Subject: Right-angle adapter for SAS drives

We build small storage servers. Leads plugged straight into our drives stand out behind them and foul the case. We need a passive right-angle SAS to SATA adapter, 200,000 a year, so that ordinary data and power leads lie along the drive's back.

The drive side is SFF-8482: a tongue 1.23 mm thick and 4.9 mm long. Our inspectors expect all 29 contacts, though only the first port and power, 22 lines, are carried through. The lead side is a standard SATA 7 + 15 device plug, with tongues 20.57 and 10.41 mm wide.

There is 12 mm of room behind the drive's connector. The adapter may be 65 mm long, 18 mm along the leads' plugging direction, and 10 g. Some trays hold it with two M2 screws, 50.4 mm apart and parallel to the leads.

It goes on by hand with 25 N at most, and takes at least 5 N to pull off, without tools. Leads push and pull with up to 45 N. Someone may lean on a lead tongue with 30 N, or press a thumb sideways on the loose adapter's drive connector with 50 N. Neither should break it.

Drives are plugged live: a ground first, then pre-charge, then the rest. The lead side follows SATA's two-stage order. Each power contact carries 1.5 A with at most 30 K rise. Data pairs must be 100 ohms within 15. Plastics must be V-0, and the air can be damp.

We aim for a factory cost of 1.40 dollars. Our plant moulds connectors and cables. It works from stock resins, and labour stops at loading machines and testing.

The designer's answer:

**What the corner has to carry**

Twenty-two lines turn through 90 degrees in 12 mm of room. Three loads matter: 25 N along the drive connector, 45 N along the leads, and a careless hand. None of them should pass through solder joints. The drive-side springs must press hard enough to conduct, yet 29 together must go on with 25 N.

**Turning 22 lines through a right angle**

One bent strip per line, spring at one end and blade at the other, would save solder and a board. But the blade end stands out sideways, so once the springs are stitched in, the plug housing would have to be threaded over 22 loose blades at once. The data pairs would also have no ground plane. I choose two separate connectors on a two-layer FR4 board, 44 x 7.6 x 1.0 mm. Both power sections lie at the same end, so like-numbered tails face each other and no tracks cross. Tracks run on the underside, under a ground plane; this copper isn't in the model yet.

The receptacle could stand over the plug, which would make the adapter slimmer along the leads. The plug housing is 4.0 mm high, though, and the receptacle's underside needs only 1.25 mm above the board. Stacking them adds 2.75 mm. Placed one behind the other, they give a bar 9 mm high. With the 5.6 mm nose pushed over the drive's 4.9 mm tongue, the bar ends 9.7 mm behind the connector. Stacked, it would be 12.45 mm, over the limit. The cost is depth: 15.7 mm from back to plug tip, which fits in 18.

**A solid bar instead of a case**

Two clipped shells need two mouldings, a closing operation and ribs to keep plugging forces off the solder. The cost aim and the labour limit favour one shot of plastic round the soldered unit. The mass allows it: 57 x 9.8 x 9 mm is 5.0 cm³, about 6 g, and the exposed connectors add about 1 g.

The melt surrounds a hollow receptacle, so pressure picks the resin. Rigid PVC is too stiff a melt. ABS V0 should fill at about 9 MPa, and I cap the cavity at 12 MPa. Both are estimates to be proved on the first mould.

The plug's ears catch 1 mm of body on each side over 4 mm of height: 45 N / 8 mm² = 5.6 MPa. The receptacle's base has a ledge about 0.46 mm wide under the body along both long sides. The screw holes are 2.6 mm, beyond the ends of the board, and the mould opens along them so that plain pins form them.

**Springs that grip, but not too hard**

The main springs are phosphor bronze, 0.3 mm thick, tapering from 0.8 to 0.35 mm wide, with 6.7 mm of free arm. The tongue pushes each back by 0.45 mm. With a mean width of 0.575 mm, the force is 3 x 110,000 x 0.00129 x 0.45 / 6.7³ = 0.64 N. Root stress is 0.64 x 6.7 / 0.012 = 360 MPa, against a yield of about 550 for spring-temper bronze.

The seven second-port springs are 0.25 mm thick and press with about 0.27 N from the other side. They carry nothing, so their tails are cropped and their gold is thin.

All springs together press with 16 N, and 12 N of that reaches the front wall. At a friction of 0.2 and a 25-degree lead-in, pushing past them takes 16 x tan 36.3° + 0.2 x 12 = 14 N. Sliding off takes 0.2 x (16 + 12) = 5.6 N, but at a friction of 0.1 only 2.8 N. Friction alone therefore cannot promise 5 N. A latch would need a release and more parts. Instead, three nubs 0.15 mm high drop into the recesses in the back of the drive's tongue.

**Which contact touches first**

The drive has blades of two lengths. Two ground springs, at P4 and P12, have noses about 0.5 mm nearer the mouth, which makes three stages. On the plug, eleven long blades lead eleven short ones by 0.5 mm. Blades do not flex, so they are brass, 0.25 mm thick. Each narrows to 0.45 mm inside the rear wall, to keep the pairs' impedance up.

**Two housings, two resins**

The receptacle's front wall is about 0.47 mm thick at half depth: the slot and the standard nose leave no more. Of the V-0 resins in stock, PA6 V0 is the one that flows into it. It is moulded with the pull along the slot. Core blades form the spring channels, and where core and cavity meet inside the slot their faces lean 3 degrees.

The plug's tongues need strength more than flow, so that housing is PPS-GF40. With 30 N at the tip of the small tongue, 4.9 mm out, and counting only the plastic above the blade grooves, less the recess, stress is 147 / 1.49 = 99 MPa. The resin breaks at about 180 MPa, but the sum leaves out the sharp corners at the root. Two slides form the tongues, which therefore need no draft.

A PA6 stopper presses into the receptacle's underside. It clamps the spring anchors and keeps the body's melt out of the channels.

Each guide post has a core of hard stainless, 1.6 x 1.0 mm, stamped from strip and pushed in from below. About 0.45 mm of nylon remains round it. Its narrow lower end stands out under the receptacle's leg and presses into the board, where a nylon peg would leave no way in for the core.

**Contacts by the million**

Progressive dies suit 10.2 million contacts a year. Main and ground springs get 0.76 µm of gold; blades and second-port springs get 0.38 µm, which serves the cost aim. No finished connector is bought in: every piece is made to drawing, from bought strip, resin and laminate.

**Order of assembly**

1. Push two post cores into the receptacle from below, stitch in 29 springs and press in the stopper.
2. Stitch 22 blades into the plug from behind.
3. Press the post cores' ends and the plug's hexagonal pegs into the board and solder all 44 contact tails in one wave pass. PA6 melts near 220 °C, below the solder's heat, so the receptacle's hold is to be tested.
4. Test continuity, because nothing can be repaired later.
5. Mould the body, trim, and test again.

**Check against the request**

- Room behind the drive: met, 9.7 of 12 mm. Length: met, 57.2 of 65 mm over the mould seam. Along the leads: met, 15.7 of 18 mm.
- Mass: not shown. It is about 7.5 g with the post cores, to which the steel wall adds at most 0.2 cm³ x 7.9 = 1.6 g. An estimate of 9.1 g is too near the 10 g allowed, so the pieces' volumes and densities must be summed.
- Interfaces: 29 contacts fitted and 22 carried to the board; the slot, 1.4 x 5.4 mm, takes the 1.23 x 4.9 mm tongue, the lead tongues are 20.57 and 10.41 mm wide, and 2.6 mm holes 50.4 mm apart take the M2 screws. Met in size, but the 22 lines are carried through only once the board's tracks are drawn, which must be done before release.
- Mating at 25 N: to be tested. I estimate 12 to 17 N with the nubs, and 22 N at high friction.
- Pull-off at 5 N, no tools: to be tested. At low friction I estimate only about 6 N with the nubs.
- Leads at 45 N: the plug's hold in the body is sound, with 22.5 x 0.5 / (4 x 1² / 6) = 17 MPa in the 1 mm of ABS before each ear, which yields near 40, but the whole path is to be tested. With the adapter on the drive and no screws, each guide post may take 22.5 N at 5.6 mm. In nylon alone that would be about 80 MPa, near its yield, and damp nylon yields at little more than half as much. The user should hold the bar, but I can't count on that, so the steel cores carry the posts: 22.5 x 5.6 / (1.5 x 1.0² / 6) = 504 MPa, about half of what hard stainless bears. Over the 6.3 mm below the bar's top, a core presses on its nylon with about 21 MPa at most.
- 30 N on a lead tongue: not shown for the tongue itself. The 99 MPa at the weaker one needs a notch factor, and its root must get a radius before release. With the adapter on a drive, the force also rocks the receptacle on a lever of 11.5 mm, which is to be tested.
- 50 N thumb on the loose drive connector: missed. Even spread over 20 mm of front wall, it gives about 290 MPa at the foot. The standard slot leaves no room for a thicker wall. Before release it must become hard stainless sheet, moulded in, that keeps the nubs and is thinned and insulated where it bulges round the second-port springs. They leave it only 0.3 mm there, so its strength and insulation at that spot are to be tested. The model still has the front wall in nylon alone, without the steel.
- Live plugging order: met when pushed on square, with steps of about 0.5 mm. A tilt of 0.9° uses up a step across the 31.75 mm row, so the tilt that the guide posts allow has to be worked out.
- 1.5 A within 30 K: to be tested; I estimate 20 K.
- 100 ± 15 ohms: to be tested with the steel front wall in place; I estimate 86 to 104 with a nylon one, close to the lower limit, and steel nearby lowers it, so the pairs' widths and gaps must be recalculated with it.
- V-0: every plastic is a V-0 grade, but whether the rating holds in the receptacle's thinnest walls is to be tested.
- Damp air: to be tested. PA6 may swell by 0.12 mm at the row's ends, and the tongue has 0.2 mm of play to each side. A centred nose has (0.84 − 0.35) / 2 = 0.245 mm of pad beside it, so at worst it overhangs the pad by about 0.08 mm.
- 1.40 dollars: not costed. The single-shot body, stock resins, brass blades and thin gold serve it; the post cores add to it, and the steel wall will too.
- 200,000 a year, with labour only for loading and testing: not shown. Pressing and trimming must run in machines, whose cycle times and costs have to be added up.

design.py (build123d, millimetres) builds the pieces and their assembly, and ends with product, the parts list, where each made piece names the folder of its shop programs. Its other words: bodies: what moves as one, the first standing still; joins: how the copies of a body hold; flexible: thin and springy; order: each copy with the way it comes from, and how far; yearly: how many are made in a year; spec: the ratings, loads, sizes and flows of such a product; tools: tool points with their payload.

FILE: design.py
"""Right-angle SAS to SATA adapter: two connectors soldered to a small board and buried in a moulded bar."""
from functools import cache
from math import copysign, radians, tan

from build123d import *


# Contact rows of SFF-8482 and of the SATA 7 + 15 device plug
PITCH, ROW_GAP, FINE_PITCH = 1.27, 6.35, 0.8
ROW_L = 20 * PITCH + ROW_GAP
PIN_X = {f"P{15 - i}": -ROW_L / 2 + i * PITCH for i in range(15)} | {f"S{1 + i}": ROW_L / 2 - i * PITCH for i in range(7)}
KEY_X = PIN_X["P1"] + ROW_GAP / 2
FINE_X = [KEY_X + i * FINE_PITCH for i in range(-3, 4)]
LONG_PINS, GROUND_PINS = ["S1", "S4", "S7", "P3", "P4", "P5", "P6", "P7", "P10", "P12", "P13"], ["P4", "P12"]  # these mate first
DETENT_X = [PIN_X[pin] for pin in ("P11", "P5", "S4")]  # recesses in the back of a tongue, and the nubs that catch in them
DRAFT, LEAN = 0.5, 0.08  # degrees; and what that draft takes off a face of a long core blade
BARB_L, BITE = 0.4, 0.04  # barbs on the contacts

# Body: y = 0 is its front face
BODY_L, BODY_D, BODY_H, BODY_R, EDGE_R, BODY_DRAFT = 55.8, 9.8, 9, 0.5, 0.3, 1
STEP, STEP_Z = 0.6, 5.4
PARTING_Y, SEAM_W, SEAM_H = 6.7, 0.2, 0.1
HOLE_D, HOLE_SPAN, HOLE_Z = 2.6, 50.4, 4.2

# Board: both connectors stand on its top, the plug on two hexagonal pegs, whose corners crush in their holes, the receptacle on its post cores, whose corners bite into theirs
BOARD_L, BOARD_W, BOARD_T, BOARD_R, TAIL_HOLE, TAIL_OUT, PEG_HOLE = 44, 7.6, 1, 0.5, 0.7, 0.6, 1.3
PEG_D, PEG_L, PEG_EDGE = PEG_HOLE + 0.08, 1.2, 0.2

# Receptacle housing, SFF-8482: z = 0 is its underside, y = 0 the contact face of the drive's tongue
REC_L, REC_W, REC_H, BULGE_L, BULGE = 35.8, 3.5, 10.7, 7, 0.6
SLOT_L, SLOT_W, SLOT_BACK, MOUTH = 33.8, 1.4, 0.1, 0.15  # at half depth
KEYWAY_L, KEYWAY_W = 5, 2.6
POST_SPAN, POST_L, POST_W, POST_EDGE, POST_RISE, POST_TIP = 38, 2.4, 1.9, 0.3, 1.6, 0.6
BASE_L, BASE_W, BASE_H, LEG_L, LEG_W, STAND_OFF = 36.8, 4.6, 4, 3.2, 2.4, 1.25
SLOT_DEPTH, SLOT_R, ROOF, CHANNEL_PLAY = 5.4, 0.25, 0.35, 0.12
FLOOR_Z, ROOF_Z = REC_H - SLOT_DEPTH, REC_H - ROOF
SHUT_OFF, WEDGE_TIP = 3, 0.1  # degrees of lean where the mould's core and cavity shut on each other; a core wedge's tip

# Steel cores of the guide posts: pushed in from below, they take the posts' bending, and their tails press into the board
CORE_W, CORE_T, CORE_TAIL, CORE_EDGE, CORE_BARBS = 1.6, 1, 0.95, 0.2, 2

# Nubs on the slot's front wall catch in the recesses of the drive's tongue; the adapter pulls off with about 10 N
NUB_W, NUB_H, NUB_SINK, NUB_PIN = 0.8, 0.15, 0.03, 0.65
NUB_ROOT, NUB_CREST = SLOT_BACK - SLOT_W - NUB_SINK, SLOT_BACK - SLOT_W + NUB_H
NUB_LEAD_Z, NUB_HIGH_Z, NUB_LOW_Z, NUB_CATCH_Z = (REC_H - depth for depth in (0.6, 1.3, 1.95, 2.3))

# Stopper: wedged in under the springs, it clamps their anchors and keeps the body's melt out of the channels
STOPPER_H, STOPPER_KEY_L, STOPPER_TIGHT, STOPPER_EDGE = 1.8, 6.2, 0.03, 0.15
# Its rib fills the hole that the second port's core wedge leaves, and backs the thin wall there against the melt
RIB_L, RIB_T, RIB_H, RIB_Y, RIB_EDGE = 5.4, 0.45, 3, -1.19, 0.1

# Spring contacts, drawn free: the drive's tongue bends a main nose back by 0.45, and it then presses with about 0.65 N.
# Widths: tail, anchor, and the arm from root to nose, tapered to spread the strain. root_z: where the arm leaves its seat.
# back and reach: the two ends of its channel in y. knee (y, z), lead (degrees) and tip (y): its nose's centre line.
TAPER_Z, BEND_Z, WINDOW_Z, BEND_RADII = 6.8, 0.1, 8.2, 3
MAIN = dict(xs=[x for pin, x in PIN_X.items() if pin not in GROUND_PINS], t=0.3, tail=0.4, anchor=0.92, root=0.8, nose=0.35, barbs=2,
            tail_l=STAND_OFF + BOARD_T + TAIL_OUT, root_z=STOPPER_H, back=1, reach=-0.66, knee=(-0.41, 8.65), lead=25, tip=0.26, window=(0.5, 0.65, 1))
GROUND = MAIN | dict(xs=[PIN_X[pin] for pin in GROUND_PINS], knee=(-0.47, 9.3), lead=40, tip=0.2)  # its nose stands 0.5 ahead
# The drive's second port is not wired through, so these tails are cropped
FINE = dict(xs=FINE_X, t=0.25, tail=0.3, anchor=0.52, root=0.42, nose=0.25, barbs=3,
            tail_l=0.4, root_z=2.7, back=-2.05, reach=-0.85, knee=(-1.03, 8.6), lead=25, tip=-1.43, window=(0.4, 0.4, -1.85))
SPRING_ROWS = (MAIN, GROUND, FINE)

# Plug housing, SATA device plug: z = 0 is the face of its rear wall, y = 0 the contact face of the tongues
PLUG_L, PLUG_H = 42.7, 4
PLUG_TOP = 1.8
POWER_W, SIGNAL_W, TONGUE_GAP, TONGUE_T, TONGUE_L, LEAD_IN = 20.57, 10.41, 2.41, 1.23, 4.9, 0.3
KEY_W, KEY_H = 1.15, 2.4
ARM_W, ARM_EDGE, ARM_R, GUIDE_SPAN, GUIDE_H, POCKET_W = 2.7, 0.2, 0.5, 41.1, 2.1, 2.9
FOOT_H, FOOT_L, FOOT_PROUD = 1.2, 1.7, 0.7  # the far foot mirrors the near one
RECESS_W, RECESS_L, RECESS_DEPTH = 2.4, 2.4, 0.15
WALL_T, POCKET_DEPTH, EAR_Z, EAR_L, EAR_W, EAR_OUT, PLUG_PEG_SPAN, PLUG_PEG_Z = 2.5, 1.7, -2, 2.4, 3.4, 1, 40.6, -3.6
PLUG_BOTTOM = PLUG_TOP - PLUG_H

# Plug contacts: z from the wall's face. They lie just under the tongue's face, so that nothing catches their tips
BLADE_T, BLADE_R, BLADE_W, BLADE_TAIL, BLADE_PLAY, BLADE_CORNER, FUNNEL = 0.25, 0.3, 0.84, 0.45, 0.02, 0.2, 0.08
LONG_Z, SHORT_Z, TAIL_Z, BLADE_BARBS = 4.4, 3.9, -3.3, 1
NECK_Z = -1.6  # from here to the wall's face a blade is as narrow as its tail, which keeps the pairs' impedance up

# Places in the product
PLUG_Y, PLUG_Z, REC_Y, BOARD_Y = -1, 4.85, 5.65, 4.8
BOARD_TOP = PLUG_Z + PLUG_BOTTOM
REC_Z = BOARD_TOP + STAND_OFF
PLUG_AT, REC_AT, BOARD_AT = Pos(0, PLUG_Y, PLUG_Z) * Rot(90, 0, 0), Pos(0, REC_Y, REC_Z), Pos(0, BOARD_Y, BOARD_TOP - BOARD_T)
MAIN_AT, GROUND_AT, FINE_AT = ([REC_AT * Pos(x, 0) for x in row["xs"]] for row in SPRING_ROWS)
LONG_AT = [PLUG_AT * Pos(x, 0) for pin, x in PIN_X.items() if pin in LONG_PINS]
SHORT_AT = [PLUG_AT * Pos(x, 0) for pin, x in PIN_X.items() if pin not in LONG_PINS]
CORE_AT = [REC_AT * Pos(x, 0) for x in (-POST_SPAN / 2, POST_SPAN / 2)]

# Holes in the board, from its middle
REC_ROW, PLUG_ROW = REC_Y + MAIN["back"] - MAIN["t"] / 2 - BOARD_Y, PLUG_Y - TAIL_Z - BOARD_Y
REC_PEGS = [(way * POST_SPAN / 2, REC_Y - BOARD_Y) for way in (-1, 1)]
PLUG_PEGS = [(way * PLUG_PEG_SPAN / 2, PLUG_Y - PLUG_PEG_Z - BOARD_Y) for way in (-1, 1)]

FROM_FRONT, FROM_BACK = (Align.CENTER, Align.MIN), (Align.CENTER, Align.MAX)


def barbs(width, start, count):
    """Half outline (x, z) of saw teeth that ramp in toward +z."""
    return [(width / 2 + out, start + (2 * i + 1) * BARB_L + up) for i in range(count) for out, up in ((0, 0), (BITE, 0), (0, BARB_L))]


def spring(row):
    """A spring contact: centre line (y, z) from the tail's end, half outline (x, z), thickness and bend radius."""
    t, anchor, (knee_y, knee_z) = row["t"], row["anchor"], row["knee"]
    y = row["back"] + (t / 2 if row["back"] < 0 else -t / 2)
    tip = (row["tip"], knee_z + abs(row["tip"] - knee_y) / tan(radians(row["lead"])))
    outline = [(row["tail"] / 2, 0), (anchor / 2, 0), *barbs(anchor, 0, row["barbs"]), (anchor / 2, row["root_z"] - BEND_Z),
               (row["root"] / 2, row["root_z"] + 2 * BEND_Z), (row["nose"] / 2, TAPER_Z)]
    return [(y, -row["tail_l"]), (y, row["root_z"] + BEND_Z), row["knee"], tip], outline, t, BEND_RADII * t


def blade(tip):
    """A plug contact, given like a spring contact; its tail turns down through the board."""
    y, half = BLADE_PLAY + BLADE_T / 2, BLADE_W / 2
    outline = [(BLADE_TAIL / 2, -WALL_T), (half, -WALL_T), *barbs(BLADE_W, -WALL_T, BLADE_BARBS),
               (BLADE_TAIL / 2, NECK_Z), (BLADE_TAIL / 2, -BLADE_CORNER), (half, 0), (half, tip - BLADE_CORNER), (half - BLADE_CORNER, tip)]
    return [(PLUG_BOTTOM - BOARD_T - TAIL_OUT, TAIL_Z), (y, TAIL_Z), (y, tip)], outline, BLADE_T, BLADE_R


def formed_strip(path, outline, thickness, radius):
    """A strip bent along path (y, z) and trimmed to the half outline (x, z)."""
    half = [(outline[0][0], path[0][1] - thickness), *outline, (outline[-1][0], path[-1][1] + thickness)]
    with BuildPart() as strip:
        with BuildSketch(Plane.YZ):
            with BuildLine():
                FilletPolyline(*path, radius=radius + thickness / 2)
            trace(line_width=thickness)
        extrude(amount=PITCH / 2, both=True)
        with BuildSketch(Plane.XZ):
            Polygon(*half, *[(-x, z) for x, z in reversed(half)], align=None)
        extrude(amount=PLUG_H, both=True, mode=Mode.INTERSECT)
    return strip.part


@cache
def make_receptacle_contact():
    return formed_strip(*spring(MAIN))


@cache
def make_ground_contact():
    return formed_strip(*spring(GROUND))


@cache
def make_secondary_contact():
    return formed_strip(*spring(FINE))


@cache
def make_long_plug_contact():
    return formed_strip(*blade(LONG_Z))


@cache
def make_short_plug_contact():
    return formed_strip(*blade(SHORT_Z))


@cache
def peg():
    """It hangs from z = 0."""
    with BuildPart() as pin:
        with BuildSketch():
            RegularPolygon(PEG_D / 2, 6)
        extrude(amount=-PEG_L)
        chamfer(pin.edges().group_by(Axis.Z)[0], PEG_EDGE)
    return pin.part


@cache
def receptacle_outside():
    top = Plane.XY.offset(REC_H)
    with BuildPart() as housing:
        with BuildSketch():  # base, and the legs that hold it clear of the solder
            Rectangle(BASE_L, BASE_W)
            with Locations((KEY_X, -BASE_W / 2)):
                Rectangle(BULGE_L + BASE_W - REC_W, BULGE, align=FROM_BACK)
            with GridLocations(POST_SPAN, 0, 2, 1):
                Rectangle(LEG_L, LEG_W)
        extrude(amount=BASE_H, taper=DRAFT)
        with BuildSketch(), GridLocations(POST_SPAN, 0, 2, 1):
            Rectangle(LEG_L, LEG_W)
        extrude(amount=-STAND_OFF)
        with BuildSketch(top):
            Rectangle(REC_L, REC_W)
            with Locations((KEY_X, -REC_W / 2)):
                Rectangle(BULGE_L, BULGE, align=FROM_BACK)
        extrude(amount=BASE_H - REC_H, taper=-DRAFT)
        for x in (-POST_SPAN / 2, POST_SPAN / 2):  # guide posts
            with BuildSketch(top.shift_origin((x, 0, REC_H))) as post:
                Rectangle(POST_L, POST_W)
                chamfer(post.vertices().group_by(Axis.X)[-1 if x > 0 else 0], POST_EDGE)
            with BuildSketch(Plane((x, 0, REC_H + POST_RISE)), mode=Mode.PRIVATE) as tip:
                Rectangle(POST_TIP, POST_TIP)
                chamfer(tip.vertices().group_by(Axis.X)[-1 if x > 0 else 0], POST_EDGE / 2)
            extrude(amount=BASE_H - REC_H, taper=-DRAFT)
            loft([post.sketch, tip.sketch], ruled=True)
    return housing.part


def window(row, width):
    """The room over a spring's tip. Under the roof its inner face leans, for there the core's blade shuts on the cavity's pin."""
    _, depth, y = row["window"]
    inner, outer = y - copysign(depth / 2, y), y + copysign(depth / 2, y)
    foot = inner + copysign((ROOF_Z - WINDOW_Z) * tan(radians(SHUT_OFF)), y)
    with BuildPart() as room:
        with BuildSketch(Plane.YZ):
            Polygon((inner, REC_H), (inner, ROOF_Z), (foot, WINDOW_Z), (outer, WINDOW_Z), (outer, REC_H), align=None)
        extrude(amount=width / 2, both=True)
    return room.part


@cache
def receptacle_slot():
    """The room for the drive's tongue and key, with its lead-in, and the windows over the springs' tips."""
    with BuildPart() as slot:
        with BuildSketch(Plane.XY.offset(REC_H - SLOT_DEPTH / 2)) as section:
            with Locations((0, SLOT_BACK)):
                Rectangle(SLOT_L, SLOT_W, align=FROM_BACK)
            with Locations((KEY_X, SLOT_BACK - SLOT_W)):
                Rectangle(KEYWAY_L, KEYWAY_W, align=FROM_FRONT)
        extrude(section.sketch, amount=-SLOT_DEPTH / 2, taper=DRAFT)
        fillet(slot.edges().group_by(Axis.Z)[0].filter_by(Axis.X).group_by(Axis.Y)[0], SLOT_R)  # the root of the thin front wall
        extrude(section.sketch, amount=SLOT_DEPTH / 2 - MOUTH, taper=-DRAFT)
        extrude(slot.faces().sort_by(Axis.Z)[-1], amount=MOUTH, taper=-45)
        for row in SPRING_ROWS:
            room = window(row, row["window"][0])
            with Locations([(x, 0, 0) for x in row["xs"]]):
                add(room)
    return slot.part


def stopper_outline():
    """It meets the anchors' faces, and covers the channels and the core wedges' holes."""
    front, rear, key_front = NUB_ROOT - LEAN, MAIN["back"] - MAIN["t"], FINE["back"] + FINE["t"]
    with BuildSketch() as outline, Locations((0, rear)):
        Rectangle(SLOT_L, rear - front, align=FROM_BACK)
        with Locations((KEY_X, 0)):
            Rectangle(STOPPER_KEY_L, rear - key_front, align=FROM_BACK)
    return outline.sketch


def channel(row):
    """The room that a blade of the mould's core leaves for a spring: straight along the anchor, then tapered up to the roof."""
    y, depth = (row["back"] + row["reach"]) / 2, abs(row["back"] - row["reach"])
    with BuildPart() as room:
        for width, deep, z in ((row["anchor"], depth, row["root_z"]), (row["nose"] + CHANNEL_PLAY, depth - 2 * LEAN, ROOF_Z)):
            with BuildSketch(Plane.XY.offset(z)), Locations((0, y)):
                Rectangle(width, deep)
        loft(ruled=True)
        extrude(room.faces().sort_by(Axis.Z)[0], amount=row["root_z"])
        add(window(row, row["anchor"]), mode=Mode.SUBTRACT)
    return room.part


@cache
def receptacle_channels():
    """The stopper's pocket, and over it a channel for each spring."""
    with BuildPart() as channels:
        extrude(stopper_outline(), amount=STOPPER_H)
        for row in SPRING_ROWS:
            room = channel(row)
            with Locations([(x, 0, 0) for x in row["xs"]]):
                add(room)
    return channels.part


def wedge(width, depth, top):
    """The room of a core wedge whose back lies in a wall of the slot, at y = 0. Its three other faces lean, for the cavity shuts on them."""
    lean, draft = ((top - FLOOR_Z) * tan(radians(angle)) for angle in (SHUT_OFF, DRAFT))
    with BuildPart() as room:
        with BuildSketch(Plane.XY.offset(FLOOR_Z)), Locations((0, -draft)):
            Rectangle(width + 2 * lean, draft + depth + lean, align=FROM_FRONT)
        with BuildSketch(Plane.XY.offset(top)):
            Rectangle(width, depth, align=FROM_FRONT)
        loft(ruled=True)
        extrude(room.faces().sort_by(Axis.Z)[0], amount=FLOOR_Z - STOPPER_H, taper=-DRAFT)
    return room.part


@cache
def receptacle_wedges():
    """Where the core stands in the slot: a wedge before each main channel, one before the whole second port, and one under each nub."""
    catch = Plane((0, NUB_CREST - NUB_ROOT, NUB_LOW_Z), z_dir=(0, NUB_CATCH_Z - NUB_LOW_Z, NUB_CREST - NUB_ROOT))
    with BuildPart() as pin:
        add(wedge(NUB_W, NUB_PIN, NUB_LOW_Z))
        split(bisect_by=catch, keep=Keep.BOTTOM)
    with BuildPart() as wedges:
        with Locations([(x, SLOT_BACK + WEDGE_TIP / 2, 0) for x in PIN_X.values()]):
            add(wedge(MAIN["nose"] + CHANNEL_PLAY, WEDGE_TIP, ROOF_Z), rotation=(0, 0, 180))
        with Locations((KEY_X, SLOT_BACK - SLOT_W - WEDGE_TIP / 2, 0)):
            add(wedge(FINE_X[-1] - FINE_X[0] + FINE["nose"] + CHANNEL_PLAY, WEDGE_TIP, ROOF_Z))
        with Locations([(x, NUB_ROOT, 0) for x in DETENT_X]):
            add(pin.part)
    return wedges.part


@cache
def post_slots():
    """The room for the guide posts' steel cores, open below and slightly drafted for the mould's blades."""
    with BuildPart() as room:
        for width, deep, z in ((CORE_W, CORE_T + LEAN, -STAND_OFF), (CORE_W - 2 * LEAN, CORE_T, REC_H)):
            with BuildSketch(Plane.XY.offset(z)):
                Rectangle(width, deep)
        loft(ruled=True)
    with BuildPart() as slots:
        with GridLocations(POST_SPAN, 0, 2, 1):
            add(room.part)
    return slots.part


@cache
def make_post_core():
    """Its shoulders lie level with the leg's underside, and its tail ends level with the board's."""
    end, top = -STAND_OFF - BOARD_T, CORE_W / 2 - LEAN
    half = [(CORE_TAIL / 2 - CORE_EDGE, end), (CORE_TAIL / 2, end + CORE_EDGE), (CORE_TAIL / 2, -STAND_OFF), (CORE_W / 2, -STAND_OFF),
            *barbs(CORE_W, -STAND_OFF, CORE_BARBS), (top, REC_H - CORE_EDGE), (top - CORE_EDGE, REC_H)]
    with BuildPart() as core:
        with BuildSketch(Plane.XZ):
            Polygon(*half, *[(-x, z) for x, z in reversed(half)], align=None)
        extrude(amount=CORE_T / 2, both=True)
    return core.part


def make_receptacle_housing():
    with BuildPart() as housing:
        add(receptacle_outside())
        for room in (receptacle_slot(), receptacle_channels(), receptacle_wedges(), post_slots()):
            add(room, mode=Mode.SUBTRACT)
        with BuildSketch(*[Plane.YZ.offset(x) for x in DETENT_X]):  # nubs
            Polygon((NUB_ROOT, NUB_CATCH_Z), (NUB_CREST, NUB_LOW_Z), (NUB_CREST, NUB_HIGH_Z), (NUB_ROOT, NUB_LEAD_Z), align=None)
        extrude(amount=NUB_W / 2, both=True)
    return housing.part


def make_stopper():
    with BuildPart() as stopper:
        with BuildSketch():
            add(stopper_outline())
            offset(amount=STOPPER_TIGHT, kind=Kind.INTERSECTION)
        extrude(amount=STOPPER_H)
        chamfer(stopper.edges().group_by(Axis.Z)[-1], STOPPER_EDGE)
        with BuildSketch(Plane.XY.offset(STOPPER_H)), Locations((KEY_X, RIB_Y)):
            Rectangle(RIB_L, RIB_T)
        extrude(amount=RIB_H, taper=DRAFT)
        chamfer(stopper.edges().group_by(Axis.Z)[-1], RIB_EDGE)
    return stopper.part


@cache
def plug_outside():
    arm_span = PLUG_L - ARM_W
    with BuildPart() as housing:
        with BuildSketch(Plane.XY.offset(-WALL_T)), Locations((0, PLUG_TOP)):  # rear wall
            Rectangle(PLUG_L, PLUG_H, align=FROM_BACK)
        extrude(amount=WALL_T)
        with BuildSketch(), Locations((0, PLUG_TOP)), GridLocations(arm_span, 0, 2, 1):  # guide arms
            Rectangle(ARM_W, PLUG_H, align=FROM_BACK)
        extrude(amount=TONGUE_L, taper=DRAFT)
        fillet([e for e in housing.edges().filter_by(Axis.Y).group_by(Axis.Z)[1] if abs(e.center().X) < arm_span / 2], ARM_R)
        with BuildSketch():
            Rectangle(GUIDE_SPAN, GUIDE_H)
        extrude(amount=TONGUE_L, taper=-DRAFT, mode=Mode.SUBTRACT)
        chamfer(housing.edges().group_by(Axis.Z)[-1], ARM_EDGE)
        with BuildSketch(Plane.XY.offset(FOOT_PROUD)), Locations((0, PLUG_BOTTOM - FOOT_H)), GridLocations(arm_span, 0, 2, 1):  # feet
            Rectangle(ARM_W, FOOT_H + ARM_EDGE, align=FROM_FRONT)
        extrude(amount=-FOOT_L)
        with BuildSketch(Plane.XY.offset(EAR_Z)), Locations((0, PLUG_TOP)):  # ears: they stand on the board and key into the body
            with GridLocations(PLUG_L + 2 * EAR_OUT - EAR_W, 0, 2, 1):
                Rectangle(EAR_W, PLUG_H, align=FROM_BACK)
        extrude(amount=-EAR_L)
        with Locations((0, PLUG_BOTTOM, PLUG_PEG_Z)), GridLocations(PLUG_PEG_SPAN, 0, 2, 1):
            add(peg(), rotation=(-90, 0, 0))
        for way, width in ((-1, POWER_W), (1, SIGNAL_W)):  # L-shaped tongues; slides form them, so they have no draft
            root, side = KEY_X + way * TONGUE_GAP / 2, Align.MIN if way > 0 else Align.MAX
            with BuildSketch(), Locations((root, TONGUE_T)):
                Rectangle(width, TONGUE_T, align=(side, Align.MAX))
                Rectangle(KEY_W, KEY_H, align=(side, Align.MAX))
            extrude(amount=TONGUE_L)
            chamfer(housing.edges(Select.LAST).group_by(Axis.Z)[-1], LEAD_IN)
    return housing.part

def make_plug_housing():
    groove = (BLADE_W + BLADE_PLAY, BLADE_T + BLADE_PLAY)
    with BuildPart() as housing:
        add(plug_outside())
        # blade grooves, each with a funnel in the rear face
        with BuildSketch(Plane.XY.offset(FUNNEL - WALL_T)) as grooves, Locations([(x, 0) for x in PIN_X.values()]):
            Rectangle(*groove, align=FROM_FRONT)
        extrude(grooves.sketch, amount=WALL_T - FUNNEL + SHORT_Z, mode=Mode.SUBTRACT)
        extrude(grooves.sketch, amount=-FUNNEL, taper=-45, mode=Mode.SUBTRACT)
        with BuildSketch(Plane.XY.offset(SHORT_Z)), Locations([(PIN_X[pin], 0) for pin in LONG_PINS]):
            Rectangle(*groove, align=FROM_FRONT)
        extrude(amount=LONG_Z - SHORT_Z, mode=Mode.SUBTRACT)
        with BuildSketch(), Locations([(x, TONGUE_T) for x in DETENT_X]):  # recesses for a lead's nubs; they end at the wall
            Rectangle(RECESS_W, RECESS_DEPTH, align=FROM_BACK)
        extrude(amount=RECESS_L, mode=Mode.SUBTRACT)
        with BuildSketch(), GridLocations(GUIDE_SPAN - POCKET_W, 0, 2, 1):  # pockets for the tips of a mate's guide posts
            Rectangle(POCKET_W, GUIDE_H)
        extrude(amount=-POCKET_DEPTH, taper=DRAFT, mode=Mode.SUBTRACT)
    return housing.part


@cache
def board_outside():
    with BuildPart() as board:
        with BuildSketch():
            RectangleRounded(BOARD_L, BOARD_W, BOARD_R)
        extrude(amount=BOARD_T)
    return board.part


def make_board():
    with BuildPart() as board:
        add(board_outside())
        with Locations([(x, y, BOARD_T) for x in PIN_X.values() for y in (REC_ROW, PLUG_ROW)]):
            Hole(TAIL_HOLE / 2)
        with Locations([(x, y, BOARD_T) for x, y in REC_PEGS + PLUG_PEGS]):
            Hole(PEG_HOLE / 2)
    return board.part


@cache
def soldered_unit():
    """The outside of both connectors on the board, as the melt of the body meets it: stopper, contacts and solder shut every opening."""
    kinds = ((make_receptacle_contact(), MAIN_AT), (make_ground_contact(), GROUND_AT), (make_secondary_contact(), FINE_AT),
             (make_long_plug_contact(), LONG_AT), (make_short_plug_contact(), SHORT_AT))
    with BuildPart() as unit:
        add([BOARD_AT * board_outside(), REC_AT * receptacle_outside(), PLUG_AT * plug_outside()])
        add([at * contact for contact, places in kinds for at in places])
    return unit.part

@cache
def body_outside():
    parting = Plane.XZ.offset(-PARTING_Y)
    with BuildPart() as body:
        with BuildSketch(parting) as section:
            Rectangle(BODY_L, BODY_H, align=FROM_FRONT)
            Rectangle(BODY_L + 2 * STEP, STEP_Z, align=FROM_FRONT)
            fillet(section.vertices().group_by(Axis.Y)[0] + section.vertices().group_by(Axis.Y)[-1], BODY_R)
            fillet([v for v in section.vertices() if abs(v.X) > BODY_L / 2 + STEP / 2 and v.Y > STEP_Z / 2], BODY_R)
        for depth in (PARTING_Y, PARTING_Y - BODY_D):
            extrude(section.sketch, amount=depth, taper=BODY_DRAFT)
        fillet(body.edges().group_by(Axis.Y)[0] + body.edges().group_by(Axis.Y)[-1], EDGE_R)
        with BuildSketch(parting):  # seam of the mould on both ends
            with Locations((0, STEP_Z)):
                Rectangle(BODY_L + 2 * SEAM_H, BODY_H - STEP_Z - BODY_R, align=FROM_FRONT)
            with Locations((0, BODY_R)):
                Rectangle(BODY_L + 2 * (STEP + SEAM_H), STEP_Z - 2 * BODY_R, align=FROM_FRONT)
        extrude(amount=SEAM_W / 2, both=True)
        with Locations(Plane.XZ), Locations((0, HOLE_Z)), GridLocations(HOLE_SPAN, 0, 2, 1):
            Hole(HOLE_D / 2)
    return body.part


def make_body():
    with BuildPart() as body:
        add(body_outside())
        add(soldered_unit(), mode=Mode.SUBTRACT)
    return body.part


if __name__ == "__main__":
    assembly = Compound(children=[
        Location() * make_body(),  # Body-1
        BOARD_AT * make_board(),  # Board-1
        REC_AT * make_receptacle_housing(),  # Receptacle housing-1
        REC_AT * make_stopper(),  # Stopper-1
        PLUG_AT * make_plug_housing(),  # Plug housing-1
        *[at * make_receptacle_contact() for at in MAIN_AT],  # Receptacle contact
        *[at * make_ground_contact() for at in GROUND_AT],  # Ground contact
        *[at * make_secondary_contact() for at in FINE_AT],  # Secondary contact
        *[at * make_long_plug_contact() for at in LONG_AT],  # Long plug contact
        *[at * make_short_plug_contact() for at in SHORT_AT],  # Short plug contact
        *[at * make_post_core() for at in CORE_AT],  # Post core
    ])


def copies(name, places):
    return [f"{name}-{i + 1}" for i in range(len(places))]


MAIN_SPRINGS = copies("Receptacle contact", MAIN_AT) + copies("Ground contact", GROUND_AT)
SPRINGS = MAIN_SPRINGS + copies("Secondary contact", FINE_AT)
BLADES = copies("Long plug contact", LONG_AT) + copies("Short plug contact", SHORT_AT)
HOUSINGS = ["Receptacle housing-1", "Plug housing-1"]
CORES = copies("Post core", CORE_AT)

product = {
    "name": "Right-angle SAS to SATA adapter",
    "yearly": 200000,
    "pieces": {
        "Body": {"folder": "body", "material": "ABS V0", "finish": "#2b2c2f plastic"},
        "Board": {"folder": "board", "material": "FR4", "finish": "green plastic"},  # the finish is solder mask
        "Receptacle housing": {"folder": "receptacle_housing", "material": "PA6 V0", "finish": "#202126 plastic"},
        "Stopper": {"folder": "stopper", "material": "PA6 V0", "finish": "#202126 plastic"},
        "Plug housing": {"folder": "plug_housing", "material": "PPS-GF40", "finish": "#596174 plastic"},
        "Receptacle contact": {"folder": "receptacle_contact", "material": "phosphor bronze", "finish": "gold", "flexible": True},
        "Ground contact": {"folder": "ground_contact", "material": "phosphor bronze", "finish": "gold", "flexible": True},
        "Secondary contact": {"folder": "secondary_contact", "material": "phosphor bronze", "finish": "gold", "flexible": True},
        "Long plug contact": {"folder": "long_plug_contact", "material": "brass C260", "finish": "gold"},
        "Short plug contact": {"folder": "short_plug_contact", "material": "brass C260", "finish": "gold"},
        "Post core": {"folder": "post_core", "material": "stainless 301", "finish": "steel"},  # full hard
    },
    "bodies": {"adapter": ["Body-1"]},
    "joins": [
        ["Stopper-1", "Receptacle housing-1", "press"],  # it clamps the springs, whose barbs hold them in their grooves until then
        *[[contact, "Plug housing-1", "press"] for contact in BLADES],
        ["Plug housing-1", "Board-1", "press"],
        *[[core, base, "press"] for core in CORES for base in ("Receptacle housing-1", "Board-1")],
        *[[contact, "Board-1", "solder"] for contact in MAIN_SPRINGS + BLADES],  # the solder in the holes is left undrawn
        *[["Body-1", insert, "overmould"] for insert in ["Board-1", "Stopper-1", *HOUSINGS, *CORES, *SPRINGS, *BLADES]],
    ],
    "order": [  # a stitcher cuts each contact from its reel and pushes it in singly
        {"put": ["Board-1"]},
        {"group": "receptacle", "steps": [
            {"put": ["Receptacle housing-1"]},
            *[{"put": [core], "from": [0, 0, -1], "travel": 14} for core in CORES],
            *[{"put": [contact], "from": [0, 0, -1], "travel": 14} for contact in SPRINGS],
            {"put": ["Stopper-1"], "from": [0, 0, -1], "travel": 8}]},
        {"put": ["@receptacle"], "from": [0, 0, 1], "travel": 10},
        {"group": "plug", "steps": [{"put": ["Plug housing-1"]}, *[{"put": [contact], "from": [0, 1, 0], "travel": 12} for contact in BLADES]]},
        {"put": ["@plug"], "from": [0, 0, 1], "travel": 15},  # then one pass over a solder wave joins all 44 tails
        {"put": ["Body-1"], "from": [0, 1, 0], "travel": 20},
    ],
    "spec": {
        "size": [BODY_L + 2 * STEP, BODY_D - PLUG_Y + TONGUE_L, REC_Z + REC_H + POST_RISE],
        "grams": 7.5, "volts": 12, "watts": 0.1,  # its highest rail, and its own loss while a drive spins up
        "mates": [["Receptacle housing-1", "SFF-8482 SAS receptacle"], ["Plug housing-1", "SATA 7+15 device plug"]],
        # The springs' friction and the three nubs hold it on the drive; each power contact is rated 1.5 A
        "swap": {"pull": [0, 0, -1], "grip": "Body-1", "tools": False},
        "amps": {"Receptacle contact-1": 1.5, "Ground contact-1": 1.5, "Long plug contact-1": 1.5, "Short plug contact-1": 1.5},
        "loads": [  # mating and unmating, and a hand that leans on either connector
            *[{"on": "Receptacle housing-1", "newtons": 25, "way": [0, 0, way]} for way in (-1, 1)],
            *[{"on": "Plug housing-1", "newtons": 45, "way": [0, way, 0]} for way in (-1, 1)],
            {"on": "Receptacle housing-1", "newtons": 50, "way": [0, 1, 0], "at": [KEY_X, REC_Y - REC_W / 2, REC_Z + REC_H]},
            {"on": "Plug housing-1", "newtons": 30, "way": [0, 0, -1], "at": [PIN_X["S4"], PLUG_Y - TONGUE_L, PLUG_Z + TONGUE_T]},
        ],
    },
}
